Subject: Framework tender, soft gripper on a collaborative arm

We buy equipment for public research stations, botanic gardens and technical colleges. Their staff sort seedlings, shells, coral pieces and other fragile things of no fixed shape, which ordinary grippers crush. We need a soft gripper with hanging tentacles, carried by a six-axis collaborative arm on a bench, that can grip without aiming at the object. We expect to order 4,000 a year.

The gripper must hold objects up to 300 g, and grip and release within 2 seconds each. For acceptance it lifts a ring (100 mm outside, 20 mm thick, 45 g) from forked stands 130 mm high. The tentacles should reach the bench out to 750 mm from the base axis. A worn tentacle must be changeable by hand.

Users will also fit their own tools. The tool flange must follow ISO 9409-1-50-4-M6 and carry 5 kg, centred on its face. Each axis should reach 180°/s, and the tool should return to within ±0.1 mm. The base and the last wrist axis should turn a full circle either way. The arm must report forces at the tool in every direction.

Staff work beside it without a fence, so ISO 10218-1 applies. If power fails at rest, the tool flange may sag by 25 mm at most. Benches are splashed and dusty: IP54 for the arm. Arm and gripper together may weigh 25 kg.

Our benches have four M8 bolts, 90° apart, and two opposite 8 mm pins midway between bolts, all on a 132 mm circle. Each has a cabinet with 48 V DC fused at 12 A, a serial bus, and clean air at 172 kPa, filled and vented on command and relieved at 200 kPa. Typical draw should be 200 W.

This is a middle-priced product: price weighs in the award, but so do repair and life. We assume a normal robot maker's shop, with machining, grinding, sheet metal, welding, assembly and test, and suppliers of castings, forgings, mouldings, extrusions, rubber, springs, gears, electronics and coatings.

---

**Two very different loads**

The tentacles lift 300 g, or 2.9 N. The arm has to carry 5 kg for other tools, and that sizes it.

I set the links at 425 and 392.2 mm. The flange lies 99.7 mm and 99.6 mm from the first wrist axis in two square directions, so it can stand 141 mm out. Stretched level, the payload's lever at the shoulder is 425 + 392 + 141 = 958 mm, and its moment is 5 × 9.81 × 0.958 = 47 N m. With the arm's own weight I estimate 117 N m. At wrist 1 the payload gives 5 × 9.81 × 0.141 = 6.9 N m, and I estimate 9.4 N m with the links.

**Filaments that curl on one thin side**

A tentacle could be pulled into a curl by a tendon, but twelve tendons need a drive each, or a shared one that stalls on the first snag. The bench has air, so each tentacle is a silicone tube that is its own actuator. With a central bore it would swell and stretch, but not curl. I put a 1.6 mm bore 0.8 mm off centre in a 4.5 mm filament, which leaves walls of 0.65 and 2.25 mm. The thin side stretches more, and the filament coils.

At 172 kPa I expect the bore to swell to 4 mm and the coil radius to be about 12 mm. The pull acts 1.5 mm from the bore's middle, so the curling torque is 0.172 × 12.6 × 1.5 = 3.2 N mm, or 0.27 N at the coil's radius. Eight filaments would hold 2.2 N, too little. Twelve hold 3.2 N before any help from tangling. The ring weighs 0.44 N. Three filaments hook it, at radii of 20, 21 and 24 mm, where they give only 3.2/20 + 3.2/21 + 3.2/24 = 0.45 N, so a safe hold isn't shown yet.

The filaments are 300 mm long when vented. They are dip coated in Shore 20 A silicone, in four coats on a tilted rod, so that the silicone gathers on one side. The thin wall depends on that process, so every lot is tried under air.

**One air room, twelve sockets**

Separate valves would let filaments move singly, which nobody asks for. One inlet feeds a plenum in a 68 mm disc, with eight ports on a 50 mm circle and four on 25 mm. Each filament sits on a barbed luer plug that unscrews by hand.

Manifold and port plate are moulded in polycarbonate, because the ribbed room is costly to machine 4,000 times. Air pushes on the plate with 0.172 × π/4 × 62² = 520 N, under 0.5 MPa on its 6 mm glued lap. Brass inserts take the threads. An ABS bracket and an aluminium adapter carry the manifold.

**Two joint sizes for six axes**

A planetary gear with 3 arcminutes of play would let the tool move 0.8 mm at 958 mm, against the ±0.1 mm asked. I use strain wave gears at 101:1. At 180°/s the motor turns at 30 × 101 = 3030 rpm; the motors are good for 3200 and 3800 rpm.

The large motor could give 2.4 × 101 × 0.65 = 158 N m all day, and its gear allows 140 N m on average. The small one gives 27.6 N m, and its gear allows 11 N m. The elbow's payload moment alone is 26 N m, so the elbow needs the large joint. That makes three of each size.

A crossed roller bearing carries each output. The base's takes the shoulder's moment as tilt: at the large joint's limit of 150 N m it sees a couple of 150 / 0.091 = 1.6 kN across its track.

An 18-bit encoder on the output reads the true angle behind the gear. One count at the shoulder is 0.023 mm at the flange, and the three parallel axes together make 0.04 mm. Two opposite heads cancel any shift of the board.

**A pin brake, paid for in sag**

A friction brake would hold without play, but it is dearer and the brief allows some sag. A sprung pin drops into a twelve-toothed star on the rotor shaft, and a solenoid holds it back while the arm runs. If the pin drops at once, the rotor turns 30° at worst before it is caught, or 0.30° at the output. Over shoulder, elbow and two wrist axes that adds up to about 9 mm at the flange.

Holding the shoulder takes 117 / 101 = 1.2 N m at the star, which slips at 2 N m. The slip softens the blow when the pin catches a running rotor, but it can add to the sag. After a 30° fall the shoulder's star slips up to 1.16 × 30 / (2 − 1.16) = 41° more, or 7 mm at the flange, gear friction left aside.

Six teeth would double both, to 32 mm in all, and miss the 25 mm allowed. With twelve, the gaps are 13 mm wide for the large joint's 5 mm pin and 8 mm for the small one's 4 mm pin. The teeth between them are still 3 and 2 mm wide.

**Wires inside, air outside**

Outside wires would wind up on a full turn. Power and bus therefore run through a tube with a 16 mm bore in each large joint and 8 mm in each small one, and twist along its length. Two 18 AWG wires share each pole of the 12 A supply.

The air tubes run outside in a 20 mm spiral wrap, held in moulded clips under hose clamps, so they can be changed without opening a joint. The price is less joint travel while the gripper is fitted.

**Shells and links**

Six housings an arm, in three shapes, make 24,000 a year, enough for die casting in A380. Each hollow must open toward the mouth, the rear or the branch, with draft, and pockets round the stator avoid thick metal. The elbow's curved hollow cannot be drawn by a slide, so it is sand cast in A356 round a core. The base is sand cast too.

The links are 6061 tube, bonded onto turned flanges. At 150 N m the 86 mm upper tube sees 11 MPa at its bored ends, and the 75 mm forearm tube 18 MPa. Every link joint is a spigot in a bore, with radial screws and a dowel, under a rubber band.

Round metal pieces in the joints and the tool end are turned: steel for rotor shaft and brake star, 7075 for output and tool flanges, 6061 for the plates. Caps are moulded in ASA.

**Feeling a snag**

Torque sensors in six joints cost more than one six-axis sensor behind the tool flange, which measures what the brief asks. Touch on the arm itself then has to be inferred from motor current. Apart from the gripper's air tube, only an O-ring bridges the gap between flange and housing. It takes a small share of the force, so the sensor is calibrated with the ring in place.

Lip seals at the turning gaps and foam under the caps keep out splash. A second controller on each drive board can cut motor and brake power.

**Building and opening it**

Each joint is built and tested on the bench: stator and rear plate, then rotor, front plate and most of the gear from the mouth. Motor encoder and brake follow from the rear, the last gear ring and the output flange from the mouth, and output encoder and board from the rear. The rotor is turned to centre the front plate before the gear screws are tightened. Upper arm and forearm are built up with their joints, then all goes together from the base outward, and the plugs are set from above before the caps go on. The gripper follows, its filaments pushed on limp, and the clips for the air tubes come last. For service, three screws free a cap, and a stretched band uncovers the link screws.

**Check against the tender**

- **Volume:** 4,000 a year suits the chosen processes. Price is not costed.
- **5 kg payload:** met by estimate, 117 of 140 N m at the shoulder and 9.4 of 11 N m at wrist 1. The gears are rated at only 87 and 7.8 N m at 2000 rpm, so constant work at full stretch shortens their life. By how much has to be worked out from the users' duty before release; the tentacles' life is to be tested.
- **180°/s:** met by gearing, but missed for a full-payload lift at full stretch. That takes 117 × 3.14 / 0.65 = 565 W before motor losses, nearly all of the 576 W supply, so the controller slows it. Question to the buyer: will a slower lift do there? The cabinet's fuse must not be raised, because the plugs inside the arm carry only 12 A as well.
- **Reach:** met, 852 mm with vented tips on the bench.
- **300 g, the ring, 2 seconds, and fragile things gripped without aiming:** to be tested. The 300 g needs all twelve filaments to catch, or tangling to help. For both loads the sums leave almost nothing for the arm's acceleration; if the grip falls short, the filaments must be stronger or more.
- **±0.1 mm:** to be tested.
- **Full turns:** met by the bare arm, though the wires' life in twist is to be tested; missed with the air bundle fitted. The bundle needs longer free loops at the base and the last wrist axis; their length has to be worked out, and they may snag. There are no hard stops, so the controller keeps the limits.
- **Sag:** to be tested. Geometry gives about 9 mm and slip of the shoulder's star 7 mm, together 16 mm before gear friction, and the pin's drop-in time and the slip at elbow and wrists, still to be worked out, add to it. The test must show that the pin drops safely into the star's narrow gaps, and soon enough to keep the whole sag within 25 mm; no arm is released before that.
- **Mass:** met, 21.4 kg by estimate.
- **Tool forces:** met by the six-axis sensor.
- **Tool flange, bench bolts and pins, 48 V and air pressure:** met. I expect the thin wall to stay stable to 260 kPa, above the relief valve; this is to be tested. The serial bus is RS-485. Question to the buyer: is the cabinet's the same?
- **Changing a tentacle by hand:** to be tested. The plugs need no tool, but the closest stand only 3.8 mm apart, so an inner one may need its outer neighbours taken off first.
- **200 W typical, IP54 and ISO 10218-1:** to be tested. For work without a fence, the risk assessment, the contact forces and the reliability of the safety functions have to be worked out first.

**Open point**

The model that follows still lacks the longer air loops. They hold up the gripper, but not the bare arm.

design.py (build123d, millimetres) builds the pieces and their assembly, and ends with product, the parts list, where each made piece names the folder of its shop programs. Its other words: bodies: what moves as one, the first standing still; joins: how the copies of a body hold; joints: a tree, each at 0 in the pose drawn; couples: gears, screws, belts and cables; cables: drawn only; order: each copy with the way it comes from, and how far; show: about six seconds of the product at work; stands: false if it is held, hung or bolted down; mounted: what a wall, door or bench holds; bends: pressed aside as the other moves; yearly: how many are made in a year; spec: the ratings, loads, sizes and flows of such a product; drives: what moves each axis; tools: tool points with their payload; unit: two parts of one bought reducer or screw. Part 1 of 4:

FILE: design.py
"""Pneumatic tentacle gripper on a six-axis collaborative arm, which lifts a test ring from its four stands."""

import math
from functools import cache
from itertools import groupby
from types import SimpleNamespace

from build123d import *


# ---------------------------------------------------------------- axes
SHOULDER_HEIGHT = 162.5
UPPER_ARM = 425
FOREARM = 392.2
UPPER_ARM_OFFSET = 138  # beside axis 1
FOREARM_OFFSET = 4
WRIST_OFFSET = 133.3  # axis 5 beside axis 1
WRIST_LINK = 99.7  # axis 4 to axis 6
FLANGE_DROP = 99.6  # axis 5 to the flange face
LEAN = 6  # upper arm, forward of upright
RISE = 10  # forearm, above level
TOOL_TURN = 3  # tool socket, from +x
GRIPPER_TURN = 45  # air inlet, from the tool socket
SPEED = 180  # degrees a second
VOLTS = 48
RATIO = 101  # 202 teeth on the output, 200 on the fixed flexspline
GEAR_EFFICIENCY = 0.65

# ---------------------------------------------------------------- fits and threads
GAP = 0.5  # between a housing's mouth and the rim that it turns against
SLIP = 0.04  # off a pilot's diameter
RIM_SLIP = 0.08  # off a spigot that enters a milled bore
GEAR_FIT = 0.01  # off the two pilots that centre a circular spline on its bearing
DOWEL_PRESS, DOWEL_PLAY = 0.02, 0.03  # a reamed hole under its dowel, and a hole or slot over it
BOND = 0.05  # glue line, on the diameter
WIDE_BOND = 0.1  # glue line in a link tube or a routed hole
JOURNAL = 0.01  # k5 under a ball bearing
FIXED_SEAT, FREE_SEAT = 0.03, 0.015  # over a ball bearing: bonded in front, sliding H7 behind
CLIP_PLAY, CLIP_ROOM = 0.1, 2  # a groove over its circlip, and between the front bearing and its seal
LEAD_IN = 0.5
DRAFT, CELL_DRAFT, POCKET_DRAFT, LEAST_DRAFT = 1, 1.5, 2, 0.6  # degrees: die castings and mouldings, between ribs, in pockets, and faces that grip
REAMER_ROOM = 1  # drilled under a blind reamed hole
SINK = 0.15  # countersunk head below the band seat
PITCH = {2.5: 0.45, 3: 0.5, 4: 0.7, 5: 0.8, 6: 1, 8: 1.25}
CLEARANCE = {2.5: 2.9, 3: 3.4, 4: 4.5, 5: 5.5, 6: 6.6, 8: 8.5}
HEAD = {2.5: 4.5, 3: 5.5, 4: 7, 5: 8.5, 6: 10, 8: 13}
KEY = {2.5: 2, 3: 2.5, 4: 3, 5: 4, 6: 5, 8: 6}
SUNK_HEAD = 2.24  # ISO 10642, times the thread

# ---------------------------------------------------------------- rims: a spigot in a bore, a dowel in a slot, radial screws, a band over them
LARGE_RIM = SimpleNamespace(bore=104, width=13, seat=113.6, band=116.6, hole=6.8, screw=5, length=14, count=8, dowel=4, dowel_length=10)
MIDDLE_RIM = SimpleNamespace(bore=86, width=10, seat=95, band=98, hole=5.3, screw=4, length=12, count=8, dowel=4, dowel_length=10)
SMALL_RIM = SimpleNamespace(bore=66, width=7.5, seat=73.2, band=75.6, hole=3.9, screw=3, length=10, count=6, dowel=3, dowel_length=8)
RIM_DOWEL_ANGLE = 180
BAND_BORE = 0.985  # of its seat, before it is stretched on

# ---------------------------------------------------------------- joints; z runs from the housing's mouth to its cap, x along its branch
LARGE = SimpleNamespace(
    name="Large", rim=LARGE_RIM, barrel=118, branch=115, centre=64, blend=6, cap_rim=33,
    cap_top=71, cap_taper=2.5, cap_crown=3.5, cap_corner=20, cap_tilt=2,  # heights of the cap are over the branch's axis
    room=109, waist=113, pocket_floor=19, notch=(50, 24, 57),  # cast hollows, the barrel inside the branch; the cable notch: from x, width, from z
    cells=(92, 108), web=(50, 53),  # cored out round the stator, from both sides of a web: diameters, heights
    gear=25, spline=85, spline_width=10, teeth=63.5, hat=2.5, collar=5, skirt=92, track=100, gap_seal=111, tight=0.04,  # strain wave gear and gap seal
    cross=110, cross_bore=68, cross_track=91, cross_width=20.5, cross_at=9, cross_pilot=1.5,  # crossed roller bearing
    screw=4, gear_circle=102, gear_count=12, gear_length=35, output_circle=77, output_length=25, output_seat=-9,
    seat=37, back=76, plate=6, plate_d=100, hub=44,  # faces of the stator ring, and the bearing plates on them
    stator=85, stack=23, winding=5.5, stack_at=44, air_gap=63, rotor=51, shoulder=83,  # frameless motor
    ball="6805", ball_bore=25, ball_d=37, ball_width=7, ball_ring=28.8, washer=(32, 0.4, 1.7, 3.1),  # wave washer: bore, sheet, working height, free height
    seal=32, nose_seal=32, seal_width=4, shaft_bore=20.5, tube=19, tube_bore=16, guide_bore=13.5, nose_press=0.06, tail_press=0.06,  # press: interference at an end of the cable tube
    encoder=41, star=68, scallop=13, star_hub=31, waves=1, pin_circle=62, lead_circle=73, lead_hole=8,  # waves: height of the tolerance ring's
    circlip=SimpleNamespace(thick=1.2, groove=22.9, back=3, lug=4.4, gap=4.2, eye=2),  # DIN 471
    ball_clip=SimpleNamespace(thick=1.2, groove=23.9, back=3, lug=4.4, gap=4.2, eye=2), ball_shield=34,  # DIN 471 at the front bearing, and the bearing's recessed shield, over which its lugs turn
    post_circle=92, posts=(0, 135, 225), plate_screws=(60, 180, 300), board=100, board_hole=18,
    solenoid=16, stud=8, stud_length=7, pin=5,  # brake unit
    shaft_socket=(31, 180),  # radius and angle on the board
    leads=dict(branch=(46, 22, -10, 24.5, 16), motor=(49, 328, 0, 35, 12), brake=(52, 90, 90, 9, 0), encoder=(52, 270, 270, 9, 0)),
    motor_pegs=[(10.05, -4.2), (10.05, 4.2)], motor_plug_height=5.5, phase_wire=2, motor_rpm=3200, peak_amps=20,  # Mini-Fit socket
    torque=2.4, gear_rated=87, gear_average=140, peak=150, slip=2)  # N m: motor all day, gear at 2000 rpm, gear all day, joint's limit, slip of the brake star
SMALL = SimpleNamespace(
    name="Small", rim=SMALL_RIM, barrel=76, branch=74, centre=45, blend=6, cap_rim=26,
    cap_top=62.5, cap_taper=1.5, cap_crown=2, cap_corner=7, cap_tilt=-1,
    room=67, waist=71, pocket_floor=11, notch=(31, 14, 43), cells=(56, 66), web=(36, 39),
    gear=14, spline=50, spline_width=6, teeth=35.6, hat=2, collar=4, skirt=56, track=62, gap_seal=71, tight=0.03,
    cross=70, cross_bore=38, cross_track=54, cross_width=15, cross_at=7, cross_pilot=1,
    screw=3, gear_circle=64, gear_count=8, gear_length=25, output_circle=44, output_length=16, output_seat=-4.5,
    seat=27, back=53, plate=5, plate_d=63, hub=29,
    stator=50, stack=14, winding=4, stack_at=32, air_gap=35, rotor=26, shoulder=48.8,
    ball="6802", ball_bore=15, ball_d=24, ball_width=5, ball_ring=17.9, washer=(20.5, 0.25, 1.3, 2.3),
    seal=21, nose_seal=20, seal_width=3, shaft_bore=11, tube=10, tube_bore=8, guide_bore=6.3, nose_press=0.05, tail_press=0.04,
    encoder=26, star=44, scallop=8, star_hub=20, waves=0.75, pin_circle=39, lead_circle=42, lead_hole=6,
    circlip=SimpleNamespace(thick=1, groove=13.4, back=2.1, lug=3.5, gap=3.3, eye=1.7),
    ball_clip=SimpleNamespace(thick=1, groove=14.3, back=2.2, lug=3.6, gap=3.3, eye=1.7), ball_shield=22,
    post_circle=56, posts=(60, 180, 300), plate_screws=(0, 120, 240), board=65, board_hole=10,
    solenoid=11, stud=5, stud_length=6, pin=4,
    shaft_socket=(26, 150),
    leads=dict(branch=(29, 12, -22, 24.5, 20), motor=(30.5, 334, 0, 21.5, 8), brake=(31.5, 100, 100, 7.5, 5), encoder=(31.5, 270, 270, 7.5, 7)),
    motor_pegs=[(4.32, 0)], motor_plug_height=2.5, phase_wire=1.4, motor_rpm=3800, peak_amps=5,  # Micro-Fit socket
    torque=0.42, gear_rated=7.8, gear_average=11, peak=28, slip=0.3)
# A lead: radius and angle at which it rises past the board, the way that its socket faces, how far back that lies, and the diameter of its bite in the rim
LONG_BRANCH = WRIST_OFFSET - FOREARM_OFFSET - SMALL.centre - GAP  # wrist 2
LARGE.reach = UPPER_ARM_OFFSET - LARGE.centre - GAP  # barrel axis to the branch's rim
SMALL.reach = WRIST_LINK - SMALL.centre - GAP
CAP_SLOPE, CAP_LIP, CAP_SECTIONS = 21, 0.3, 24
CAP_WALL = 2.2
CAP_BOSS, CAP_WELL, CAP_DRAFT = 8.8, 6.2, 1.5
GASKET, GASKET_SQUEEZE, GASKET_INSET = 2, 0.65, 0.1  # self-adhesive foam
SEAT_LIP, SEAT_LIP_PLAY = 2.6, 0.3  # the housing's lip, which centres gasket and cap
CAST_STOCK, DIE_STOCK = 2, 0.5  # on the machined faces of sand and die castings
CORE_ROUND, CELL_ROUND, RIB_WALL, ROOF = 1, 2, 1.5, 2  # corners in a die casting, metal beside a thread, and the barrel's wall over the stator ring
PILOT, BALL_LIP = 2, 1.5  # rear plate in the stator ring, and behind its wave washer
GEAR_ROOM = 1.5  # in front of the wave generator
MAGNET_OVERHANG, AIR_GAP, SLOTS, POLES = 2, 0.6, 18, 20
STOP_COLLAR, GAP_SEAL_AT, GAP_SEAL_LIP = 1, 0.8, 1.2  # the output flange's stop for a rim, and the lip seal behind it
TUBE_BOSS, TUBE_STOP, TUBE_NOSE, TUBE_TAIL = 2, 1, 0.2, 0.8  # the cable tube's seat in the flange, and what is turned off its two ends
GUARD_WALL, GUARD_PLAY, GUARD_DRAFT, GUARD_ROOF, GUARD_DOOR, GUARD_EAR, GUARD_SCREWS = 1.2, 1.4, 3, 19.6, 13, (7, 2), (30, 210)  # the cup over the brake star
POST, POST_AF, POST_STUD, POST_RELIEF, BOARD_POST, CAP_POST, BOARD = 3, 5.5, 6, 3, 30, 8, 1.6  # M3 standoffs
MOTOR_RING, STAR_DISC, OUTPUT_RING = (1, 7), (14, 16), (22, 27)  # from and to, behind the rear plate
SHAFT_END = 19  # behind the rear plate
STAR_TEETH, SLIP_WAVES, SLIP_STRIP, SLIP_SQUEEZE = 12, 18, 0.3, 0.04
GUIDE_DEPTH, GUIDE_PLAY, GUIDE_ROUND = 6, 0.25, 1  # the board's guide in the cable tube
PLUG_PEG, PLUG_PEG_AT, PLUG_HEIGHT, THIN_PLUG_HEIGHT = 3, 5.82, 4, 2.2  # Micro-Fit right-angle socket, from the middle of its pins, and JST GH
BRAKE_ANGLE, READER_ANGLE, LEAD_ANGLE = 90, 270, 325
BUSH_WALL = 0.6  # round the motor leads
SOLENOID_LENGTH, PIN_STROKE = 12.5, 3
READER, READER_GAP, READER_SCREW, READER_SPAN = (10, 18, 8), 0.4, 2.5, 12
OUTPUT_READER, OUTPUT_READERS = (5, 6, 2.5), (0, 180)  # two heads, whose mean is free of any shift between ring and board
BUS_WIRE, THIN_LEAD, BEND = 1.8, 0.9, 3.4  # 18 AWG, flat ribbon, and a wire's bend in diameters
for size in (LARGE, SMALL):
    size.spline_at = size.cross_at - size.cross_pilot - size.spline_width
    size.hat_at = size.cross_at + size.cross_width
    size.deck = size.back + size.plate  # outer face of the rear plate
    size.plate_room = size.plate_d + 1.5
    size.front_ball = size.seat - size.ball_width
    size.seal_at = size.front_ball - CLIP_ROOM - size.seal_width  # the shaft seal, flush with the front plate's nose
    size.rear_ball = size.deck - BALL_LIP - size.washer[2] - size.ball_width
    size.board_at = size.deck + BOARD_POST
    size.cap_seat = size.board_at + BOARD + CAP_POST
    size.reader_at = size.encoder / 2 - 3.5  # output readers
    size.hub_seat = size.ball_bore - 1  # nose seal, wave generator and tolerance ring on the rotor shaft
    size.nose_floor = size.spline_at - GEAR_ROOM - size.seal_width  # of the nose seal's seat in the output flange
    size.star_bore = size.hub_seat + 2 * (size.waves - SLIP_SQUEEZE)
    size.output_screws = 2 * size.rim.count
    size.tube_at = -GAP - size.rim.width - TUBE_BOSS + TUBE_STOP  # the cable tube's front end
    size.gap_seal_width = size.collar - 1
    size.guard = size.star + 2 * (GUARD_PLAY + GUARD_WALL)  # at its foot
    size.guard_circle = size.guard + GUARD_EAR[0]
    size.rated = min(size.torque * RATIO * GEAR_EFFICIENCY, size.gear_average)  # what the joint holds all day

# ---------------------------------------------------------------- base: 4 x M8 and two 8 dowels on a 132 circle
BASE_D, BASE_FOOT, BASE_TOP_D = 149, 8, 116
BASE_HEIGHT = SHOULDER_HEIGHT - LARGE.centre - GAP
BASE_CIRCLE, BASE_BOLT, BASE_LEDGE = 132, 8, 12
BASE_DOWEL, BASE_DOWEL_DEPTH, BASE_DOWELS = 8, 8, (0, 180)
BASE_BOLTS = (45, 135, 225, 315)
BASE_TURN = 45
SCALLOP, SCALLOP_CIRCLE = 56, 171  # room for an ISO 7089 washer
BASE_COVER, BASE_COVER_T, BASE_RECESS, COVER_CIRCLE, COVER_SCREWS = 121, 1.5, 4, 113, (20, 110, 200, 290)
INLET_AT, INLET_FACE, INLET_SPOT, INLET_THREAD, INLET_PITCH = 42, 64, 28, 20, 1.5  # arm connector, at the back

# ---------------------------------------------------------------- links
UPPER_TUBE, UPPER_TUBE_WALL, UPPER_FLARE = 86, 3, 28
FORE_TUBE, FORE_TUBE_WALL, FORE_FLARE = 75, 2.5, 22
TUBE_LAP, TUBE_SKIM, WRIST_COLLAR = 25, 0.5, 4
ELBOW_RIM_AT, ELBOW_END, ELBOW_WALL = 72, 97, 5.5  # the forearm's rim, from axis 3
ELBOW_DEPTH = UPPER_ARM_OFFSET - FOREARM_OFFSET - LARGE.centre - GAP  # the joint's rim, from the forearm's axis
UPPER_TUBE_LENGTH = UPPER_ARM - 2 * (LARGE.reach + UPPER_FLARE)
FORE_TUBE_LENGTH = FOREARM - ELBOW_RIM_AT - FORE_FLARE - SMALL.reach - WRIST_COLLAR

# ---------------------------------------------------------------- tool end; z from the mouth of wrist 3
TOOL_FACE = SMALL.centre - FLANGE_DROP
TOOL_D, TOOL_END = 75, -48.5
TOOL_WEB, SENSOR, SENSOR_AT, SENSOR_CIRCLE, SENSOR_LOWER_CIRCLE, SENSOR_LEAD = (-27, -31), 44, -41, 34, 20, 10
SENSOR_WELL = (8, 4.4)  # round the heads of its screws in the flange
SENSOR_BOSS, SENSOR_STEP, SENSOR_PILOT, SENSOR_THREAD = 32, 2, 1.5, 7.2  # a pilot at each of its faces
SENSOR_DOWEL, SENSOR_DOWEL_DEPTH, SENSOR_DOWELS = 4, 4, [(17, 0), (12, 45)]  # and a dowel, above and below: radius, angle
SENSOR_SLOT = 4.5  # length of the radial slot that takes each dowel
FLANGE_CORD, FLANGE_GROOVE, O_RING_SQUEEZE = 2, 2.65, 0.14
TOOL_SOCKET_AT, TOOL_SOCKET_FACE, TOOL_SOCKET_SPOT, TOOL_SOCKET, TOOL_SOCKET_PITCH = -18, 36, 14, 8, 0.5
TOOL_BOARD, TOOL_BOARD_FLAT, TOOL_POST, TOOL_POST_CIRCLE, TOOL_POSTS = 60, 23, 6, 52, (60, 180, 300)
TOOL_SOCKETS = dict(shaft=(24.5, 240), sensor=(17, 90), tool=(17, 0))  # all right-angle
ISO_D, ISO_RECESS, ISO_DEPTH, ISO_CIRCLE, ISO_SCREW, ISO_DOWEL = 63, 31.5, 6.2, 50, 6, 6  # ISO 9409-1-50-4-M6
ISO_THREAD, ISO_DOWEL_DEPTH = 8, 6.2  # blind, so that the flange stays tight
CORNERS = (45, 135, 225, 315)
QUARTERS = (0, 90, 180, 270)

# ---------------------------------------------------------------- gripper; z from the flange face, x toward the air inlet
ADAPTER, ADAPTER_T, ADAPTER_SPIGOT, ADAPTER_WELL, ADAPTER_DOWEL = 70, 10, 3, 6.5, 6.1
BRACKET, BRACKET_ROUND = (53, 27, 42), 2.5  # at its lower edge
BRACKET_SCREW, BRACKET_SPAN, BRACKET_WALL, BRACKET_ROOF, BRACKET_RIB, BRACKET_RIB_SPAN = 5, 22, 3, 3, 1.4, 21
TONGUE, TONGUE_ROUND, TONGUE_TOP, TONGUE_PLAY = (51, 16.4), 1.5, -33, 0.3  # at its root
CROSS_SCREW, CROSS_SPAN, CROSS_AT, CROSS_SEAT = 4, 29, -43, 13
WASHER = {4: (9, 0.8), 5: (10, 1)}  # ISO 7089
DISC, DISC_TOP, DISC_SEAM, DISC_BOTTOM, DISC_ROUND = 68, -63, -79, -83, 4
DISC_WALL, TONGUE_WALL, TONGUE_WEB, PLATE_LAP = 3, 2.5, -44, 6
DISC_RIB, DISC_RIB_SPAN, DISC_RIB_EDGE, PORT_WALL = 1.6, 16, -72, 1.7
AIR_AT, AIR_FACE, AIR_SPOT, PORT = -52, 25, 14.5, 5
INSERT, INSERT_LENGTH, INSERT_PLAY = 7, 6, 0.2  # brass threads, glued in
OUTER_PORTS, INNER_PORTS = 50, 25
PORTS = [(OUTER_PORTS / 2, 22.5 + 45 * k) for k in range(8)] + [(INNER_PORTS / 2, angle) for angle in CORNERS]
LUER_BODY, LUER_NOSE, LUER_LOCK, LUER_PLUG, BARB, BARB_D = 10, 8, 7, 22, 7, 2  # ISO 80369-7 luer lock, 6% taper
FITTING, FITTING_BODY, FITTING_COLLAR = 16.5, 11.8, 2.5
STUB, STUB_LENGTH, STUB_DIP, UNION = 6, 48, 24, (10, 22)
GRAB = 5.7  # bore of the seal and grab ring in a push-in fitting
# The twelve filaments are alike: Shore 20 A silicone, 300 long and straight when vented. They stand under air, coiled and tangled round the ring.
# Air stretches the thin side more than the thick one. The free coil's radius is 35 at 100 kPa and 12 at 172 kPa, and the filament a fifth longer.
# The thin wall then stretches to 3 times its width (it tears at 8), and the bore is stable up to 260 kPa, over the relief valve's 200. Its swelling is left off
FILAMENT, FILAMENT_LENGTH = 4.5, 360
FILAMENT_BORE, THIN_WALL, TIP_SEAL = 1.6, 0.65, 4
FILAMENT_ECCENTRIC = (FILAMENT - FILAMENT_BORE) / 2 - THIN_WALL
AIR_PRESSURE, SWOLLEN_BORE, CURL_ARM = 0.172, 4, 1.5  # MPa; the bore under it, and from its middle to the pull in the wall
CURL_TORQUE = AIR_PRESSURE * math.pi * SWOLLEN_BORE**2 / 4 * CURL_ARM / 1000  # N m
ROOT_STRAIGHT, COIL_LINK = 10, 7  # before the first bend, and between bends
HOOKS = "IKL"  # the filaments that pass through the ring
UNCURL = 90  # by which a coil opens until it lets go
TANGLE = {  # where the thick side looks at the root, from +x; then each bend from root to tip: its side from the thick one, angle, radius, pitch
    "A": (270, [(135, 36, 35, 0), (-45, 345, 9, -8), (-15, 65, 14, 0), (-35, 420, 8, -6), (60, 175, 9, 0), (-30, 355, 13, -8), (-70, 180, 12, 0)]),
    "B": (105, [(-95, 32, 60, 0), (40, 310, 11, 9), (60, 175, 13, 0), (-60, 525, 8, -7), (-65, 55, 10, 0), (20, 280, 9, 8), (75, 100, 20, 0)]),
    "C": (285, [(135, 17, 90, 0), (-55, 49, 40, 0), (45, 365, 13, 12), (65, 165, 11, 0), (30, 695, 8, 6), (-70, 135, 14, 0)]),
    "D": (155, [(-100, 35, 40, 0), (50, 53, 55, 0), (-55, 695, 8, -7), (-70, 100, 10, 0), (45, 520, 10, -6), (-60, 55, 22, 0)]),
    "E": (255, [(-100, 28, 40, 0), (75, 54, 35, 0), (55, 565, 12, -7), (70, 180, 22, 0), (-60, 420, 8, -8), (-65, 50, 9, 0)]),
    "F": (305, [(-35, 16, 85, 0), (55, 290, 8, 7), (70, 115, 16, 0), (-50, 285, 13, -10), (-70, 150, 10, 0), (-30, 485, 8, -6), (0, 180, 14, 0)]),
    "G": (10, [(-110, 12, 40, 0), (-5, 320, 9, 6), (-40, 80, 9, 0), (40, 385, 8, 8), (60, 170, 9, 0), (5, 620, 10, -6), (25, 95, 21, 0)]),
    "H": (160, [(10, 42, 35, 0), (-165, 68, 45, 0), (10, 350, 12, -11), (10, 120, 20, 0), (0, 555, 8, -6), (0, 150, 13, 0)]),
    "I": (160, [(-55, 32, 50, 0), (130, 55, 45, 0), (-50, 50, 40, 0), (-50, 125, 21, 0), (5, 50, 9, 0), (-30, 725, 9, -8), (-25, 125, 10, 0)]),
    "J": (130, [(-180, 24, 80, 0), (-55, 405, 9, 6), (70, 50, 12, 0), (-60, 660, 8, -8), (-65, 135, 10, 0), (-60, 340, 8, -7), (-65, 150, 9, 0)]),
    "K": (195, [(120, 16, 105, 0), (-55, 34, 65, 0), (65, 13, 135, 0), (-20, 115, 20, 0), (-30, 65, 15, 0), (-60, 615, 9, -6), (-50, 180, 14, 0)]),
    "L": (145, [(15, 15, 135, 0), (-160, 39, 70, 0), (-25, 61, 40, 0), (-90, 105, 24, 0), (10, 65, 14, 0), (45, 675, 8, -6), (60, 130, 9, 0)]),
}

# ---------------------------------------------------------------- air bundle
WRAP, WRAP_PITCH, WRAP_GAP, BUNDLE, AIR_TUBE = 20, 28, 2, 15, 3
CLAMP_WIDTH, CLAMP_T, CLAMP_PLAY = 9, 0.7, 0.6
HOLDER_FOOT, HOLDER_LENGTH, HOLDER_TAB, HOLDER_VEE, HOLDER_WALL = 18, 16, 2, 7, 3
WRAP_HOLDER = SimpleNamespace(eye=19.5, height=17, slit=13)  # the wrap snaps in, and the eye pinches it
TUBE_HOLDER = SimpleNamespace(eye=8, height=9, slit=0)
UPPER_CLAMPS, UPPER_CLAMP_TURN = (106, 319), -6
FORE_CLAMPS, FORE_CLAMP_TURN = (100, 328), 22
TOOL_CLAMP, TOOL_CLAMP_TURN = -35.5, 24
WRAP_ON_BENCH = [(-10, 175, 10), (55, 95, 10), (88, 20, 10), (78, -42, 10), (38, -82, 10), (-16, -100, 15), (-83, -105, 23)]
WRAP_AT_SHOULDER = [(-143, -105, 44), (-174, -96, 92), (-171, -85, 139), (-155, -75, 204)]
WRAP_LOOP = [(-119, -135, 519), (-77, -185, 492), (-57, -195, 448), (-34, -185, 407), (0, -160, 385), (15, -120, 408), (11, -92, 460), (8, -100, 515)]
WRAP_END = (4, -460, 594)
TUBE_ARCH = [("forearm", (14, -500, 610), 0.2), ("forearm", (10, -522, 626), 0.6), ("first wrist link", (-8, -529, 631), 1), ("second wrist link", (-50, -525, 626), 0.9),
             ("second wrist link", (-82, -515, 610), 0.3)]  # link, point, and its share of a tube's own rise
AIR_TUBES = [  # colour, rise in the arch, loop beside the bracket
    ("#9fd8a8", 19, [(-85, -503, 545), (-72, -488, 533), (-77, -480, 518), (-96, -480, 516)]),
    ("#f0b4c0", 8, [(-82, -507, 540), (-68, -492, 524), (-72, -484, 511), (-106, -488, 512)]),
    ("#e2e286", 0, [(-88, -508, 543), (-80, -497, 528), (-90, -490, 518), (-114, -492, 520)]),
    ("clear", 4, [(-84, -495, 542), (-76, -465, 516), (-67, -435, 496), (-57, -421, 484), (-47, -427, 475)]),
]
SPARE_UNION_AT, SPARE_UNION_LEAN = (-125, -481, 540), 135  # it hangs on the green tube, behind the adapter

# ---------------------------------------------------------------- test props
RING, RING_SECTION = 100, 20
RING_HANGS, RING_HEIGHT, RING_TURN, RING_TILT = (-30, -21), 281, 20, 95  # in the filaments' hooks: beside the tool's axis, over the bench, and its own axis
SWING, RING_CLEAR, RING_TIPS = 35, 60, 75  # how far the arm carries it round, and how far it falls out of the hooks and then while it tips flat
STAND_FOOT, STAND_FOOT_T, STAND_STEM, STAND_FORK, STAND_TOP, STAND_SPREAD, STAND_PRONG = 76, 4, 14, 104, 130, 46, 10
STAND_BLEND, STAND_HOLE, STAND_HOLES = 6, 2.5, [(-5, 109), (0, 105), (5, 109)]
STANDS_AT, STAND_CIRCLE = (-WRIST_OFFSET, -398), 117  # the ring is picked off the four inner prongs

UP = (Align.CENTER, Align.CENTER, Align.MIN)
DOWN = (Align.CENTER, Align.CENTER, Align.MAX)


# ================================================================ sketches and cutters that several pieces use
def polar(radius, angle, z=0):
    return (radius * math.cos(math.radians(angle)), radius * math.sin(math.radians(angle)), z)


def circle_of(diameter, angles, z=0):
    return [polar(diameter / 2, angle, z) for angle in angles]


def spaced(count, half_step=False):
    return [360 * (k + 0.5 * half_step) / count for k in range(count)]


def section(*corners):
    """Half section of a round piece, from corners (diameter, z); a third number chamfers that corner, a fourth rounds it."""
    with BuildSketch(Plane.XZ) as half:
        Polygon(*[(corner[0] / 2, corner[1]) for corner in corners], align=None)
        for diameter, z, *edge in corners:
            if edge:
                vertex = half.vertices().sort_by_distance((diameter / 2, z, 0))[0]
                fillet(vertex, edge[1]) if len(edge) > 1 else chamfer(vertex, edge[0])
    return half.sketch


def sleeve(outside, inside, start, end):
    return section((inside, start), (outside, start), (outside, end), (inside, end))


def lean(depth, degrees=DRAFT):
    """What draft takes off a width over that depth."""
    return 2 * depth * math.tan(math.radians(degrees))


def tap_drill(thread, pitch=None):
    return round(thread - (pitch or PITCH[thread]), 2 if thread < 3 else 1)


@cache
def tapped_hole(thread, depth):
    """A blind thread from z = 0 down, with three pitches of drilled hole and the drill's point under it."""
    core, floor = tap_drill(thread), -depth - 3 * PITCH[thread]
    with BuildPart() as hole:
        revolve(section((0, 1), (thread, 1), (thread, -depth), (core, -depth), (core, floor), (0, floor - 0.3 * core)), Axis.Z)
    return hole.part


def reamed_hole(diameter, depth):
    """A blind hole from z = 0 down, with the drill's point under it."""
    with BuildPart() as hole:
        revolve(section((0, 1), (diameter, 1), (diameter, -depth), (0, -depth - 0.3 * diameter)), Axis.Z)
    return hole.part


def radial_places(rim, diameter):
    """Where a rim's screws cross that diameter; z points outward. The rim's end face is z = 0."""
    return [Plane(polar(diameter / 2, angle, -rim.hole), x_dir=(0, 0, 1), z_dir=polar(1, angle)).location for angle in spaced(rim.count, True)]


def radial_depth(rim):
    return rim.length + SINK - (rim.seat - rim.bore) / 2 + 1.5 * PITCH[rim.screw]


def dowel_place(rim, diameter):
    """Where a rim's dowel crosses that diameter; z points outward."""
    return Plane(polar(diameter / 2, RIM_DOWEL_ANGLE, -rim.dowel), x_dir=(0, 0, 1), z_dir=polar(1, RIM_DOWEL_ANGLE)).location


def dowel_depth(rim):
    """In the spigot; the dowel's end stays under the band."""
    return rim.dowel_length + GAP - (rim.seat - rim.bore) / 2


def dowel_seat(rim):
    return dowel_place(rim, rim.bore - 2 * dowel_depth(rim))


def slot_depth(rim):
    return 1.5 * rim.dowel + GAP


def rim_cutters(rim):
    """Spigot bore, band seat, dowel slot and countersunk holes of a rim whose end face is z = 0."""
    head, hole, wall = SUNK_HEAD * rim.screw + 2 * SINK, CLEARANCE[rim.screw], (rim.seat - rim.bore) / 2
    with BuildPart() as bore:
        revolve(section((0, 1), (rim.bore + 2 * LEAD_IN + 2, 1), (rim.bore, -LEAD_IN), (rim.bore, -rim.width - GAP), (0, -rim.width - GAP)), Axis.Z)
    with BuildPart() as seat:
        revolve(sleeve(rim.seat + 20, rim.seat, -rim.width, 1), Axis.Z)
    with BuildPart() as hole_cutter:
        revolve(section((0, 2), (head + 2, 2), (head + 2, 1), (hole, (hole - head) / 2), (hole, -wall - 1), (0, -wall - 1)), Axis.Z)
    with BuildPart() as slot:
        with Locations(Rot(0, 0, RIM_DOWEL_ANGLE) * Pos(rim.bore / 2 + wall / 2, 0, 0)):
            Box(wall + 4, rim.dowel + DOWEL_PLAY, 2 * slot_depth(rim))
    return [bore.part, seat.part, slot.part, *[place * hole_cutter.part for place in radial_places(rim, rim.seat)]]


def slanted(height, tilt):
    """A plane through the joint's axis at that height, rising toward the branch."""
    rise, run = math.sin(math.radians(tilt)), math.cos(math.radians(tilt))
    return Plane((0, 0, height), x_dir=(run, 0, rise), z_dir=(-rise, 0, run))


def cap_plane(size):
    return slanted(size.centre + size.cap_rim, CAP_SLOPE)


def lip_oval(size, grow=0):
    """The lip in the cap's plane, which the cap's round mouth just passes along the joint's axis: four arcs, each as its start, middle and radius."""
    rise, run, across = math.sin(math.radians(CAP_SLOPE)), math.cos(math.radians(CAP_SLOPE)), size.barrel / 2 + CAP_LIP - CAP_WALL - SEAT_LIP_PLAY
    high, low = (across + (GASKET - GASKET_SQUEEZE) * rise) / run, (across - SEAT_LIP * rise) / run
    a, b, middle = (high + low) / 2 + grow, across + grow, (high - low) / 2
    tight, flat = [(a**2 + b**2 + sign * (a - b) * math.hypot(a, b)) / (2 * half) for sign, half in ((-1, a), (1, b))]
    x, y, _ = Vector(a - tight, 0) + Vector(a - tight, flat - b).normalized() * tight
    return [((middle + x, -y), (middle + a, 0), tight), ((middle + x, y), (middle, b), flat), ((middle - x, y), (middle - a, 0), tight), ((middle - x, -y), (middle, -b), flat)]


def oval_face(arcs):
    with BuildSketch() as oval:
        with BuildLine():
            for (start, middle, _), (end, *_) in zip(arcs, [*arcs[1:], arcs[0]]):
                ThreePointArc(start, middle, end)
        make_face()
    return oval.sketch


def branch_plane(size, reach):
    return Plane((reach, 0, size.centre), x_dir=(0, 0, 1), z_dir=(1, 0, 0))


# ================================================================ joint housing
def housing_body(size, reach, past=0, pockets=()):
    """Barrel and branch, blended; the cap's end is not yet cut off."""
    with BuildPart() as body:
        with Locations((0, 0, -past)):
            Cylinder(size.barrel / 2, 2 * size.centre + 10 + past, rotation=(0, 0, 180), align=UP)
        with Locations(branch_plane(size, 0)):
            Cylinder(size.branch / 2, reach + past, align=UP)
        saddle = [edge for edge in body.edges() if edge.geom_type not in (GeomType.CIRCLE, GeomType.LINE)]
        for ring in pockets:
            add(ring, mode=Mode.SUBTRACT)
        fillet(saddle, size.blend)
    return body.part


def cells(size, ribs, screw, mouth, floor):
    """The pockets round the stator, from one face of its ring to the web; the ribs between them take the screws."""
    with BuildSketch(Plane.XY.offset(mouth)) as outline:
        Circle(size.cells[1] / 2)
        Circle(size.cells[0] / 2, mode=Mode.SUBTRACT)
        with Locations(*[Rot(0, 0, angle - ribs[0]) for angle in ribs]):
            Rectangle(size.barrel, screw + 2 * RIB_WALL, align=(Align.MIN, Align.CENTER), mode=Mode.SUBTRACT)
        fillet(outline.vertices(), CELL_ROUND)
    with BuildPart() as pockets:
        for face in (Rot(0, 0, ribs[0]) * outline.sketch).faces():
            extrude(face if floor > mouth else -face, amount=abs(floor - mouth), taper=CELL_DRAFT)
        chamfer(pockets.edges().filter_by_position(Axis.Z, floor - 0.01, floor + 0.01), CORE_ROUND)
    return pockets.part


@cache
def stator_pockets(size_name):
    """Those in front of the web, and those behind it."""
    size = SIZES[size_name]
    return (cells(size, spaced(size.gear_count, True), size.screw, size.seat - DIE_STOCK - 1, size.web[0]),
            cells(size, (*size.posts, *size.plate_screws), POST, size.back + DIE_STOCK + 1, size.web[1]))


def front_core(size, past):
    """The cast hollow from the mouth: gear room and stator bore."""
    floor, roof, gear, stator = size.seat - DIE_STOCK, size.back + DIE_STOCK, size.cross - DIE_STOCK, size.stator - DIE_STOCK
    step, shoulder = size.stack_at + size.stack - DIE_STOCK, size.shoulder - 2 * DIE_STOCK
    with BuildPart() as core:
        revolve(section((0, -past), (gear + lean(past), -past), (gear - lean(floor), floor), (stator, floor, 0, CORE_ROUND), (stator - lean(step - floor), step),
                        (shoulder, step), (shoulder - lean(roof - step), roof), (0, roof)), Axis.Z)
    return core.part


def rear_core(size, past):
    """The cast hollow from the cap's end: the board's room."""
    floor, top = size.back + DIE_STOCK, 2 * size.centre + past
    with BuildPart() as core:
        for z in (floor, (floor + top) / 2, top):
            with BuildSketch(Plane.XY.offset(z)):
                Circle((size.room + lean(z - floor)) / 2)
        loft()
        chamfer(core.edges().sort_by(Axis.Z)[0], 0.8 * CORE_ROUND)
    return core.part


def branch_core(size, reach, past):
    """The cast hollow from the branch: its pocket, which follows the barrel, and the cable window in the barrel's wall."""
    bore, (start, width, sill) = size.rim.bore - DIE_STOCK, size.notch
    roof = size.back + ROOF + lean(size.barrel / 2, POCKET_DRAFT) / 2
    with BuildPart() as barrel:
        revolve(Rot(0, 0, 180) * section((0, 0), (size.barrel, 0), (size.barrel, size.seat, 0, size.blend), (size.waist, size.seat + size.blend, 0, size.blend), (size.waist, 2 * roof), (0, 2 * roof)), Axis.Z)
        split(bisect_by=slanted(roof, -POCKET_DRAFT), keep=Keep.BOTTOM)
        fillet(barrel.edges().filter_by(GeomType.ELLIPSE), CORE_ROUND)
    with BuildPart() as core:
        for out in (size.pocket_floor, reach, reach + past):
            with BuildSketch(branch_plane(size, out)):
                Circle((bore + lean(out - reach)) / 2)
        loft()
        add(barrel.part, mode=Mode.SUBTRACT)
        fillet([edge for edge in core.faces().sort_by(SortBy.AREA)[-1].edges() if size.pocket_floor + GAP < edge.bounding_box().max.X < reach], CORE_ROUND)
        for out in (0, size.barrel / 2 + 3 - start):
            with BuildSketch(Plane.YZ.offset(start + out)), Locations((0, (sill + size.deck + ROOF) / 2)):
                RectangleRounded(width + lean(out, POCKET_DRAFT), size.deck + ROOF - sill + lean(out, POCKET_DRAFT), CELL_ROUND)
        loft()
    return core.part


def gear_thread(size):
    return size.gear_length - (size.seat - size.cross_at) + 1.5 * PITCH[size.screw]


def make_housing(size, reach):
    stack_end, seal_floor = size.stack_at + size.stack, GAP_SEAL_AT + size.gap_seal_width
    with BuildPart() as housing:
        add(housing_body(size, reach, pockets=stator_pockets(size.name)))
        split(bisect_by=cap_plane(size), keep=Keep.BOTTOM)
        extrude(cap_plane(size) * oval_face(lip_oval(size)), amount=SEAT_LIP)
        add([front_core(size, 10), rear_core(size, 10), branch_core(size, reach, 10)], mode=Mode.SUBTRACT)
        revolve(section((0, -1), (size.gap_seal + 2 * LEAD_IN + 2, -1), (size.gap_seal, LEAD_IN), (size.gap_seal, seal_floor), (size.cross, seal_floor), (size.cross, size.seat),
                        (size.stator + BOND, size.seat, LEAD_IN), (size.stator + BOND, stack_end),
                        (size.shoulder, stack_end), (size.shoulder, size.back, LEAD_IN), (size.plate_room, size.back), (size.plate_room, size.deck), (0, size.deck)), Axis.Z, mode=Mode.SUBTRACT)
        for cutter in rim_cutters(size.rim):
            add(branch_plane(size, reach) * cutter, mode=Mode.SUBTRACT)
        with Locations(*[Location(at, (180, 0, 0)) for at in circle_of(size.gear_circle, spaced(size.gear_count, True), size.seat)]):
            add(tapped_hole(size.screw, gear_thread(size)), mode=Mode.SUBTRACT)
        with Locations(*circle_of(size.post_circle, size.plate_screws, size.back)):
            add(tapped_hole(POST, POST_STUD + 1), mode=Mode.SUBTRACT)
        with Locations(*circle_of(size.post_circle, size.posts, size.back)):  # room for the posts' studs
            Hole(CLEARANCE[POST] / 2, POST_RELIEF)
    return housing.part


def cap_start(size):
    """Height of the cap's rim, on its squeezed gasket."""
    return size.cap_rim + (GASKET - GASKET_SQUEEZE) / math.cos(math.radians(CAP_SLOPE))


@cache
def cap_body(size_name, wall=0):
    """The cap's outside, or with a wall the room inside it, which runs past the rim. Its sections lean less the higher they lie."""
    size = SIZES[size_name]
    start, rim = cap_start(size), size.barrel / 2 + CAP_LIP
    with BuildLine() as profile:
        FilletPolyline((rim, start), (rim - size.cap_taper, size.cap_top - size.cap_crown), (rim / 5, size.cap_top), radius=size.cap_corner)
    with BuildPart() as body:
        for k in range(CAP_SECTIONS + 1):
            at, course = profile.wire() @ (k / CAP_SECTIONS), profile.wire() % (k / CAP_SECTIONS)
            tilt = CAP_SLOPE + (size.cap_tilt - CAP_SLOPE) * (at.Y - start) / (size.cap_top - start)
            radius, height = at.X - wall * course.Y, at.Y + wall * course.X - (0.5 if wall and k == 0 else 0)
            with BuildSketch(slanted(size.centre + height, tilt)):
                Ellipse(radius / math.cos(math.radians(tilt)), radius)
        loft()
    return body.part


def cap_bosses(size):
    flare = 2 * 20 * math.tan(math.radians(CAP_DRAFT))
    with BuildPart() as boss:
        revolve(section((0, 0), (CAP_BOSS, 0), (CAP_BOSS + flare, 20), (0, 20)), Axis.Z)
    with BuildPart() as well:
        revolve(section((0, 0), (CLEARANCE[POST], 0), (CLEARANCE[POST], CAP_WALL), (CAP_WELL, CAP_WALL), (CAP_WELL + flare, CAP_WALL + 20), (0, CAP_WALL + 20)), Axis.Z)
    places = [Pos(at) for at in circle_of(size.post_circle, size.posts, size.cap_seat)]
    return [place * boss.part for place in places], [place * well.part for place in places]


def cap_room(size):
    """The hollow under the cap, less its screw bosses."""
    with BuildPart() as room:
        add(cap_body(size.name, CAP_WALL))
        add(cap_bosses(size)[0], mode=Mode.SUBTRACT)
    return room.part


def make_cap(size):
    with BuildPart() as cap:
        add(cap_body(size.name))
        add([cap_room(size), *cap_bosses(size)[1]], mode=Mode.SUBTRACT)
    return cap.part


def gasket_edge(size):
    """The outer ellipse, which lies under the cap's rim: its middle and its two radii."""
    edge = size.barrel / 2 - GASKET_INSET
    return (GASKET - GASKET_SQUEEZE) * math.tan(math.radians(CAP_SLOPE)), edge / math.cos(math.radians(CAP_SLOPE)), edge


def make_gasket(size):
    middle, along, across = gasket_edge(size)
    with BuildPart() as gasket:
        with BuildSketch():
            with Locations((middle, 0)):
                Ellipse(along, across)
            add(oval_face(lip_oval(size, GASKET_INSET)), mode=Mode.SUBTRACT)
        extrude(amount=GASKET)
    return gasket.part


def band_bore(rim):
    return round(BAND_BORE * rim.seat, 1)


def make_band(rim):
    with BuildPart() as band:
        revolve(section((band_bore(rim), -rim.width), (rim.band, -rim.width, 0, 0.5), (rim.band, 0, 0, 0.5), (band_bore(rim), 0)), Axis.Z)
    return band.part


# ================================================================ made pieces inside a joint
def output_places(size, z=0):
    """The output screws stand between the rim's radial screws."""
    return circle_of(size.output_circle, spaced(size.output_screws, True), z)


def output_flange_section(size):
    """The gap seal runs on the hard-anodised track; the cable tube is pressed in against the stop in the boss."""
    front, collar, track_end, boss = -GAP - size.rim.width, size.cross - 0.6, size.collar - GAP, size.tube + 4
    spigot, relief, skirt_end, seat = size.rim.bore - RIM_SLIP, size.cross_bore - 2, size.cross_at - GAP, size.tube - TUBE_NOSE - size.nose_press
    return section((size.tube_bore, front - TUBE_BOSS, LEAD_IN), (boss, front - TUBE_BOSS, LEAD_IN), (boss, front), (spigot, front, LEAD_IN), (spigot, -GAP), (collar, -GAP), (collar, STOP_COLLAR - GAP),
                   (size.track, STOP_COLLAR - GAP), (size.track, track_end, LEAD_IN), (size.skirt, track_end), (size.skirt, skirt_end),
                   (size.spline, skirt_end, LEAD_IN), (size.spline, size.spline_at), (relief, size.spline_at), (relief, size.spline_at - GEAR_ROOM),
                   (size.nose_seal, size.spline_at - GEAR_ROOM, 0.3), (size.nose_seal, size.nose_floor), (seat, size.nose_floor, 0.3), (seat, size.tube_at), (size.tube_bore, size.tube_at))


def make_output_flange(size):
    rim = size.rim
    with BuildPart() as flange:
        revolve(output_flange_section(size), Axis.Z)
        with Locations(*[Location(at, (180, 0, 0)) for at in output_places(size, -GAP - rim.width)]):
            CounterBoreHole(CLEARANCE[size.screw] / 2, (HEAD[size.screw] + 1) / 2, size.output_seat + GAP + rim.width, size.spline_at + GAP + rim.width)
        with Locations(*[Pos(0, 0, -GAP) * place for place in radial_places(rim, rim.bore)]):
            add(tapped_hole(rim.screw, radial_depth(rim)), mode=Mode.SUBTRACT)
        with Locations(Pos(0, 0, -GAP) * dowel_place(rim, rim.bore)):
            add(reamed_hole(rim.dowel - DOWEL_PRESS, dowel_depth(rim)), mode=Mode.SUBTRACT)
    return flange.part


def cable_tube_section(size):
    """The nose is pressed into the output flange, and the encoder ring onto the tail, each against a stop."""
    (shoulder, end), nose, tail = [size.deck + z for z in OUTPUT_RING], size.tube - TUBE_NOSE, size.tube - TUBE_TAIL + size.tail_press
    bored, step, neck = size.tube_bore + GUIDE_PLAY, end - GUIDE_DEPTH - 1, size.nose_floor + GAP
    return section((size.tube_bore, size.tube_at, 0.2), (nose, size.tube_at, 0.3), (nose, neck), (size.tube, neck + GAP), (size.tube, shoulder), (tail, shoulder), (tail, end, 0.2),
                   (bored, end, 0.1), (bored, step), (size.tube_bore, step - 0.5))


def make_cable_tube(size):
    with BuildPart() as tube:
        revolve(cable_tube_section(size), Axis.Z)
    return tube.part


def make_tube_guide(size):
    """It steadies the cable tube's free end, and keeps the wires off the edges of tube and board."""
    spigot, collar = size.board_hole - WIDE_BOND, size.board_hole + 2
    top, shoulder, nose = size.board_at + BOARD, size.deck + OUTPUT_RING[1] + GAP, size.deck + OUTPUT_RING[1] - GUIDE_DEPTH
    with BuildPart() as guide:
        revolve(section((size.guide_bore + lean(top - nose, LEAST_DRAFT), nose), (size.tube_bore - lean(shoulder - nose, LEAST_DRAFT), nose, 0.3), (size.tube_bore, shoulder),
                        (collar - lean(size.board_at - shoulder), shoulder), (collar, size.board_at), (spigot, size.board_at), (spigot, top, 0.3), (size.guide_bore, top, 0, GUIDE_ROUND)), Axis.Z)
    return guide.part


def front_plate_section(size):
    """Its play in the gear room lets the wave generator centre it before the gear screws are tightened."""
    nose, face, recess = size.seal_at, size.hat_at + size.hat, size.front_ball - CLIP_ROOM
    return section((size.seal, nose, 0.3), (size.hub, nose, LEAD_IN), (size.hub, face, 0, 1), (size.cross - RIM_SLIP, face), (size.cross - RIM_SLIP, size.seat, LEAD_IN),
                   (size.ball_d + FIXED_SEAT, size.seat, 0.3), (size.ball_d + FIXED_SEAT, size.front_ball), (size.ball_shield, size.front_ball), (size.ball_shield, recess), (size.seal, recess))


def make_front_plate(size):
    with BuildPart() as plate:
        revolve(front_plate_section(size), Axis.Z)
        with Locations(*circle_of(size.gear_circle, spaced(size.gear_count, True), size.seat)):
            Hole(CLEARANCE[size.screw] / 2)
    return plate.part


def rear_plate_section(size):
    pilot = size.shoulder - SLIP
    return section((size.ball_d + FREE_SEAT, size.rear_ball, 0.3), (size.hub, size.rear_ball), (size.hub, size.back - PILOT), (pilot, size.back - PILOT, 0.3), (pilot, size.back), (size.plate_d, size.back),
                   (size.plate_d, size.deck, LEAD_IN), (size.seal, size.deck, 0.3), (size.seal, size.deck - BALL_LIP), (size.ball_d + FREE_SEAT, size.deck - BALL_LIP))


def reader_place(size):
    return Rot(0, 0, READER_ANGLE) * Pos(size.encoder / 2 + READER_GAP + READER[0] / 2, 0, size.deck)


def reader_screw_places(size):
    return [reader_place(size) * Pos(1, side * READER_SPAN / 2, 0) for side in (-1, 1)]


def make_rear_plate(size):
    with BuildPart() as plate:
        revolve(rear_plate_section(size), Axis.Z)
        with Locations(*circle_of(size.post_circle, size.plate_screws, size.deck)):
            Hole(CLEARANCE[POST] / 2)
        with Locations(*circle_of(size.post_circle, size.posts, size.deck), *circle_of(size.guard_circle, GUARD_SCREWS, size.deck)):
            Hole(POST / 2)
        with Locations(polar(size.pin_circle / 2, BRAKE_ANGLE, size.deck)):
            Hole(size.stud / 2)
        with Locations(*reader_screw_places(size)):
            Hole(READER_SCREW / 2)
        with Locations(polar(size.lead_circle / 2, LEAD_ANGLE, size.deck)):
            Hole(size.lead_hole / 2)
    return plate.part


def shaft_seats(size):
    """The ground seats as diameter, from, to: nose seal, wave generator, front bearing with its seal, rear bearing, encoder ring, tolerance ring."""
    wave_end, ring, ring_end, journal = size.spline_at + size.spline_width, size.deck + MOTOR_RING[0], size.deck + MOTOR_RING[1], size.ball_bore + JOURNAL
    return [(size.hub_seat - SLIP, size.nose_floor + GAP, size.spline_at), (size.hub_seat + size.tight, size.spline_at, wave_end), (journal, wave_end, size.seat),
            (journal, size.rear_ball, ring), (size.hub_seat + size.tight, ring, ring_end), (size.hub_seat, ring_end, size.deck + SHAFT_END)]


def circlip_groove(size):
    """Root diameter, middle and width."""
    width = size.circlip.thick + CLIP_PLAY
    return size.circlip.groove, size.deck + STAR_DISC[1] + width / 2, width


def ball_clip_groove(size):
    """Root diameter, middle and width. Between this circlip and the shaft's shoulder, the front bearing takes the wave generator's thrust both ways."""
    width = size.ball_clip.thick + CLIP_PLAY
    return size.ball_clip.groove, size.front_ball - width / 2, width


def rotor_shaft_section(size, stock=0):
    """With stock, as turned before the seats are ground."""
    (track, nose, _), (seat, _, wave_end), (journal, *_), _, (ring_seat, ring, ring_end), (slip, _, end) = [(diameter + stock, *span) for diameter, *span in shaft_seats(size)]
    waist, hub, edge = size.ball_ring - 0.3, size.rotor - BOND, 0.3 + stock / 2
    magnets, collar = size.stack_at - MAGNET_OVERHANG, size.stack_at + size.stack + MAGNET_OVERHANG
    return section((size.shaft_bore, nose, 0.3), (track, nose, edge + 0.3), (track, size.spline_at - GAP), (seat, size.spline_at), (seat, wave_end), (journal, wave_end, 0.2), (journal, size.seat),
                   (waist, size.seat), (waist, magnets), (hub, magnets, LEAD_IN), (hub, collar), (size.rotor + 3, collar), (size.rotor + 3, collar + 1.2), (waist, collar + 1.2),
                   (waist, size.rear_ball), (journal, size.rear_ball), (journal, ring, 0.2), (ring_seat, ring), (ring_seat, ring_end), (slip, ring_end + stock),
                   (slip, end, edge), (size.shaft_bore, end, 0.3))


def make_rotor_shaft(size):
    with BuildPart() as shaft:
        revolve(rotor_shaft_section(size), Axis.Z)
        for root, middle, width in (ball_clip_groove(size), circlip_groove(size)):
            revolve(sleeve(size.ball_ring, root, middle - width / 2, middle + width / 2), Axis.Z, mode=Mode.SUBTRACT)
    return shaft.part


def brake_star_section(size, stock=0):
    hub, disc, end = size.deck + MOTOR_RING[1], size.deck + STAR_DISC[0], size.deck + STAR_DISC[1]
    return section((size.star_bore - stock, hub, LEAD_IN + stock / 2), (size.star_hub, hub), (size.star_hub, disc, 0, 1), (size.star, disc), (size.star, end), (size.star_bore - stock, end))

def star_scallops(size):
    return circle_of(size.pin_circle, [BRAKE_ANGLE + angle for angle in spaced(STAR_TEETH)])


def make_brake_star(size):
    with BuildPart() as star:
        revolve(brake_star_section(size), Axis.Z)
        with Locations(*star_scallops(size)):
            Hole(size.scallop / 2, 2 * size.deck)
    return star.part


def guard_section(size, wall=0):
    """The guard's outside, or with its wall the room in it."""
    foot, top = size.guard - 2 * wall, GUARD_ROOF + GUARD_WALL - wall
    return section((0, 0), (foot, 0), (foot - lean(top, GUARD_DRAFT), top, 0, 2 * GUARD_WALL - wall), (0, top))


def make_brake_guard(size):
    """A cup that keeps all leads outside the star's sweep, with a door each for solenoid, read head and motor leads."""
    ear, ear_thick = GUARD_EAR
    doors = [(BRAKE_ANGLE, size.solenoid + 1), (READER_ANGLE, READER[1] + 1), (LEAD_ANGLE, size.lead_hole + 4)]
    with BuildPart() as guard:
        revolve(guard_section(size), Axis.Z)
        with BuildSketch():
            with Locations(*[Rot(0, 0, angle) * Pos(size.guard_circle / 2 - ear / 2, 0) for angle in GUARD_SCREWS]):
                SlotCenterToCenter(ear, ear)
        extrude(amount=ear_thick)
        revolve(guard_section(size, GUARD_WALL), Axis.Z, mode=Mode.SUBTRACT)
        Hole(size.hub_seat / 2)
        with Locations(*circle_of(size.guard_circle, GUARD_SCREWS)):
            Hole(CLEARANCE[POST] / 2)
        for angle, width in doors:
            with BuildSketch(Plane.YZ.rotated((0, 0, angle))):
                Trapezoid(width + lean(GUARD_DOOR, GUARD_DRAFT), GUARD_DOOR, 90 - GUARD_DRAFT, align=(Align.CENTER, Align.MIN))
            extrude(amount=size.guard, mode=Mode.SUBTRACT)
    return guard.part


def inward_socket(radius, angle):
    return Pos(polar(radius, angle)) * Rot(0, 0, angle + 180)


def socket_place(size, name):
    """The middle of a socket's pins. All five lie on top of the board, and take their plug from +x."""
    if name == "shaft":
        return inward_socket(*size.shaft_socket)
    radius, angle, facing, back, _ = size.leads[name]
    return Pos(polar(radius, angle)) * Rot(0, 0, facing) * Pos(-back, 0)


def board_outline(size):
    with BuildSketch() as outline:
        Circle(size.board / 2)
        for _, angle, *_, bite in size.leads.values():
            if bite:
                with Locations(polar(size.board / 2, angle)):
                    Circle(bite / 2, mode=Mode.SUBTRACT)
        Circle(size.board_hole / 2, mode=Mode.SUBTRACT)
    return outline.sketch


def make_drive_board(size):
    pegs = [socket_place(size, name) * Pos(PLUG_PEG_AT, 0) for name in ("shaft", "branch")] + [socket_place(size, "motor") * Pos(peg) for peg in size.motor_pegs]
    with BuildPart() as board:
        extrude(board_outline(size), amount=BOARD)
        with Locations(*circle_of(size.post_circle, size.posts)):
            Hole((POST + 0.2) / 2)
        with Locations(*pegs):
            Hole(PLUG_PEG / 2)
    return board.part


# ================================================================ bought parts of a joint
def make_circular_spline(size):
    with BuildPart() as ring:
        revolve(section((size.teeth + 0.1, size.spline_at), (size.spline - GEAR_FIT, size.spline_at, 0.3), (size.spline - GEAR_FIT, size.spline_at + size.spline_width, 0.3),
                        (size.teeth + 0.1, size.spline_at + size.spline_width)), Axis.Z)
        with Locations(*output_places(size)):
            Hole(CLEARANCE[size.screw] / 2)
    return ring.part


def make_flexspline(size):
    """A hat: the toothed tube, a thin diaphragm and the brim that is screwed down."""
    outside, inside, brim, face = size.teeth - 0.3, size.teeth - 1.9, size.cross_track + 2, size.hat_at + size.hat
    with BuildPart() as hat:
        revolve(section((inside, size.spline_at), (outside, size.spline_at), (outside, size.hat_at + 0.4), (brim, size.hat_at + 0.4), (brim, size.hat_at), (size.cross - SLIP, size.hat_at),
                        (size.cross - SLIP, face), (brim, face), (brim, size.hat_at + 1.2), (inside, size.hat_at + 1.2, 0, 1)), Axis.Z)
        with Locations(*circle_of(size.gear_circle, spaced(size.gear_count, True), face)):
            Hole(CLEARANCE[size.screw] / 2)
    return hat.part


def make_wave_generator(size):
    outside, track, start, end = size.teeth - 2.2, 0.82 * size.teeth, size.spline_at, size.spline_at + size.spline_width
    with BuildPart() as cam:
        revolve(section((size.hub_seat, start), (outside, start, 0.3), (outside, end, 0.3), (size.hub_seat, end)), Axis.Z)
        for face in (start, end):  # between the races of its flexible bearing
            revolve(sleeve(1.07 * track, 0.93 * track, face - 1.5, face + 1.5), Axis.Z, mode=Mode.SUBTRACT)
    return cam.part


def make_cross_outer_ring(size):
    track, middle, roller = size.cross_track + 0.3, size.cross_at + size.cross_width / 2, 0.14 * size.cross_width
    with BuildPart() as ring:
        revolve(section((track, size.cross_at), (size.cross - SLIP, size.cross_at, LEAD_IN), (size.cross - SLIP, size.hat_at, LEAD_IN), (track, size.hat_at),
                        (track, middle + roller), (track + 2 * roller, middle), (track, middle - roller)), Axis.Z)
        with Locations(*circle_of(size.gear_circle, spaced(size.gear_count, True), size.hat_at)):
            Hole(CLEARANCE[size.screw] / 2)
    return ring.part


def output_thread(size):
    """Where the threads in the bearing's inner ring begin and end."""
    return size.cross_at - size.cross_pilot, size.output_seat + size.output_length + 1.5


def make_cross_inner_ring(size):
    """The row of rollers is drawn as one ridge."""
    track, middle, roller, (face, floor) = size.cross_track, size.cross_at + size.cross_width / 2, 0.14 * size.cross_width, output_thread(size)
    with BuildPart() as ring:
        revolve(section((size.cross_bore, face), (size.spline - GEAR_FIT, face, 0.2), (size.spline - GEAR_FIT, size.cross_at), (track, size.cross_at), (track, middle - roller), (track + 2 * roller, middle),
                        (track, middle + roller), (track, size.hat_at - GAP), (size.cross_bore, size.hat_at - GAP)), Axis.Z)
        with Locations(*output_places(size, face)):
            Cylinder(size.screw / 2, floor - face, align=UP, mode=Mode.SUBTRACT)
    return ring.part


def make_stator(size):
    with BuildPart() as stack:
        revolve(sleeve(size.stator, size.air_gap, size.stack_at, size.stack_at + size.stack), Axis.Z)
        with Locations((0, 0, size.stack_at)), PolarLocations(size.air_gap / 2, SLOTS):
            Box(2.4, 1.2, size.stack, align=UP, mode=Mode.SUBTRACT)
    return stack.part


def make_winding(size):
    """The coil ends on one face of the stator."""
    outside, inside = size.shoulder - 2, size.air_gap + 2.6
    with BuildPart() as coils:
        revolve(section((inside, 0), (outside, 0), (outside, size.winding, 1.2), (inside, size.winding, 1.2)), Axis.Z)
        with Locations((0, 0, size.winding / 3)), PolarLocations((outside + inside) / 4, SLOTS):
            Box(outside - inside, 1, size.winding, align=UP, mode=Mode.SUBTRACT)
    return coils.part


def make_rotor(size):
    outside, start, length = size.air_gap - 2 * AIR_GAP, size.stack_at - MAGNET_OVERHANG, size.stack + 2 * MAGNET_OVERHANG
    with BuildPart() as rotor:
        revolve(sleeve(outside, size.rotor, start, start + length), Axis.Z)
        with Locations((0, 0, start)), PolarLocations(outside / 2, POLES):
            Box(4, 0.5, length, align=UP, mode=Mode.SUBTRACT)
    return rotor.part


def ball_row(size, diameter):
    """The row of balls is drawn as one ridge."""
    middle, ball = size.ball_width / 2, size.ball_width / 5
    return [(diameter, middle - ball), (diameter + 2 * ball, middle), (diameter, middle + ball)]


def make_ball_inner_ring(size):
    with BuildPart() as ring:
        revolve(section((size.ball_bore, 0), (size.ball_ring, 0), *ball_row(size, size.ball_ring), (size.ball_ring, size.ball_width), (size.ball_bore, size.ball_width)), Axis.Z)
    return ring.part


def make_ball_outer_ring(size):
    inside, shield, width = size.ball_ring + 0.05, size.ball_shield, size.ball_width
    with BuildPart() as ring:
        revolve(section((inside, 0.3), (shield, 0.3), (shield, 0), (size.ball_d, 0), (size.ball_d, width), (shield, width), (shield, width - 0.3), (inside, width - 0.3),
                        *reversed(ball_row(size, inside))), Axis.Z)
    return ring.part


def make_shaft_seal(shaft, outside, width, lip_at=0.8):
    lip = shaft - 0.2
    with BuildPart() as seal:
        revolve(section((outside, 0), (outside, width), (lip + 1.6, width), (lip, lip_at), (lip + 1.2, lip_at - 0.4), (lip + 2.8, width - 1), (outside - 1.8, width - 1), (outside - 1.8, 0)), Axis.Z)
    return seal.part


def make_gap_seal(size):
    return make_shaft_seal(size.track, size.gap_seal, size.gap_seal_width, GAP_SEAL_LIP)


def make_wave_washer(size):
    """Three waves, drawn at their working height."""
    bore, sheet, height, _ = size.washer

    def edge(diameter):
        return Edge.make_spline([polar(diameter / 2, angle, (height - sheet) / 2 * (1 + math.cos(math.radians(3 * angle)))) for angle in spaced(36)], periodic=True)

    with BuildPart() as washer:
        extrude(Face.make_surface_from_curves(edge(bore), edge(size.ball_d - 0.4)), amount=sheet, dir=(0, 0, 1))
    return washer.part
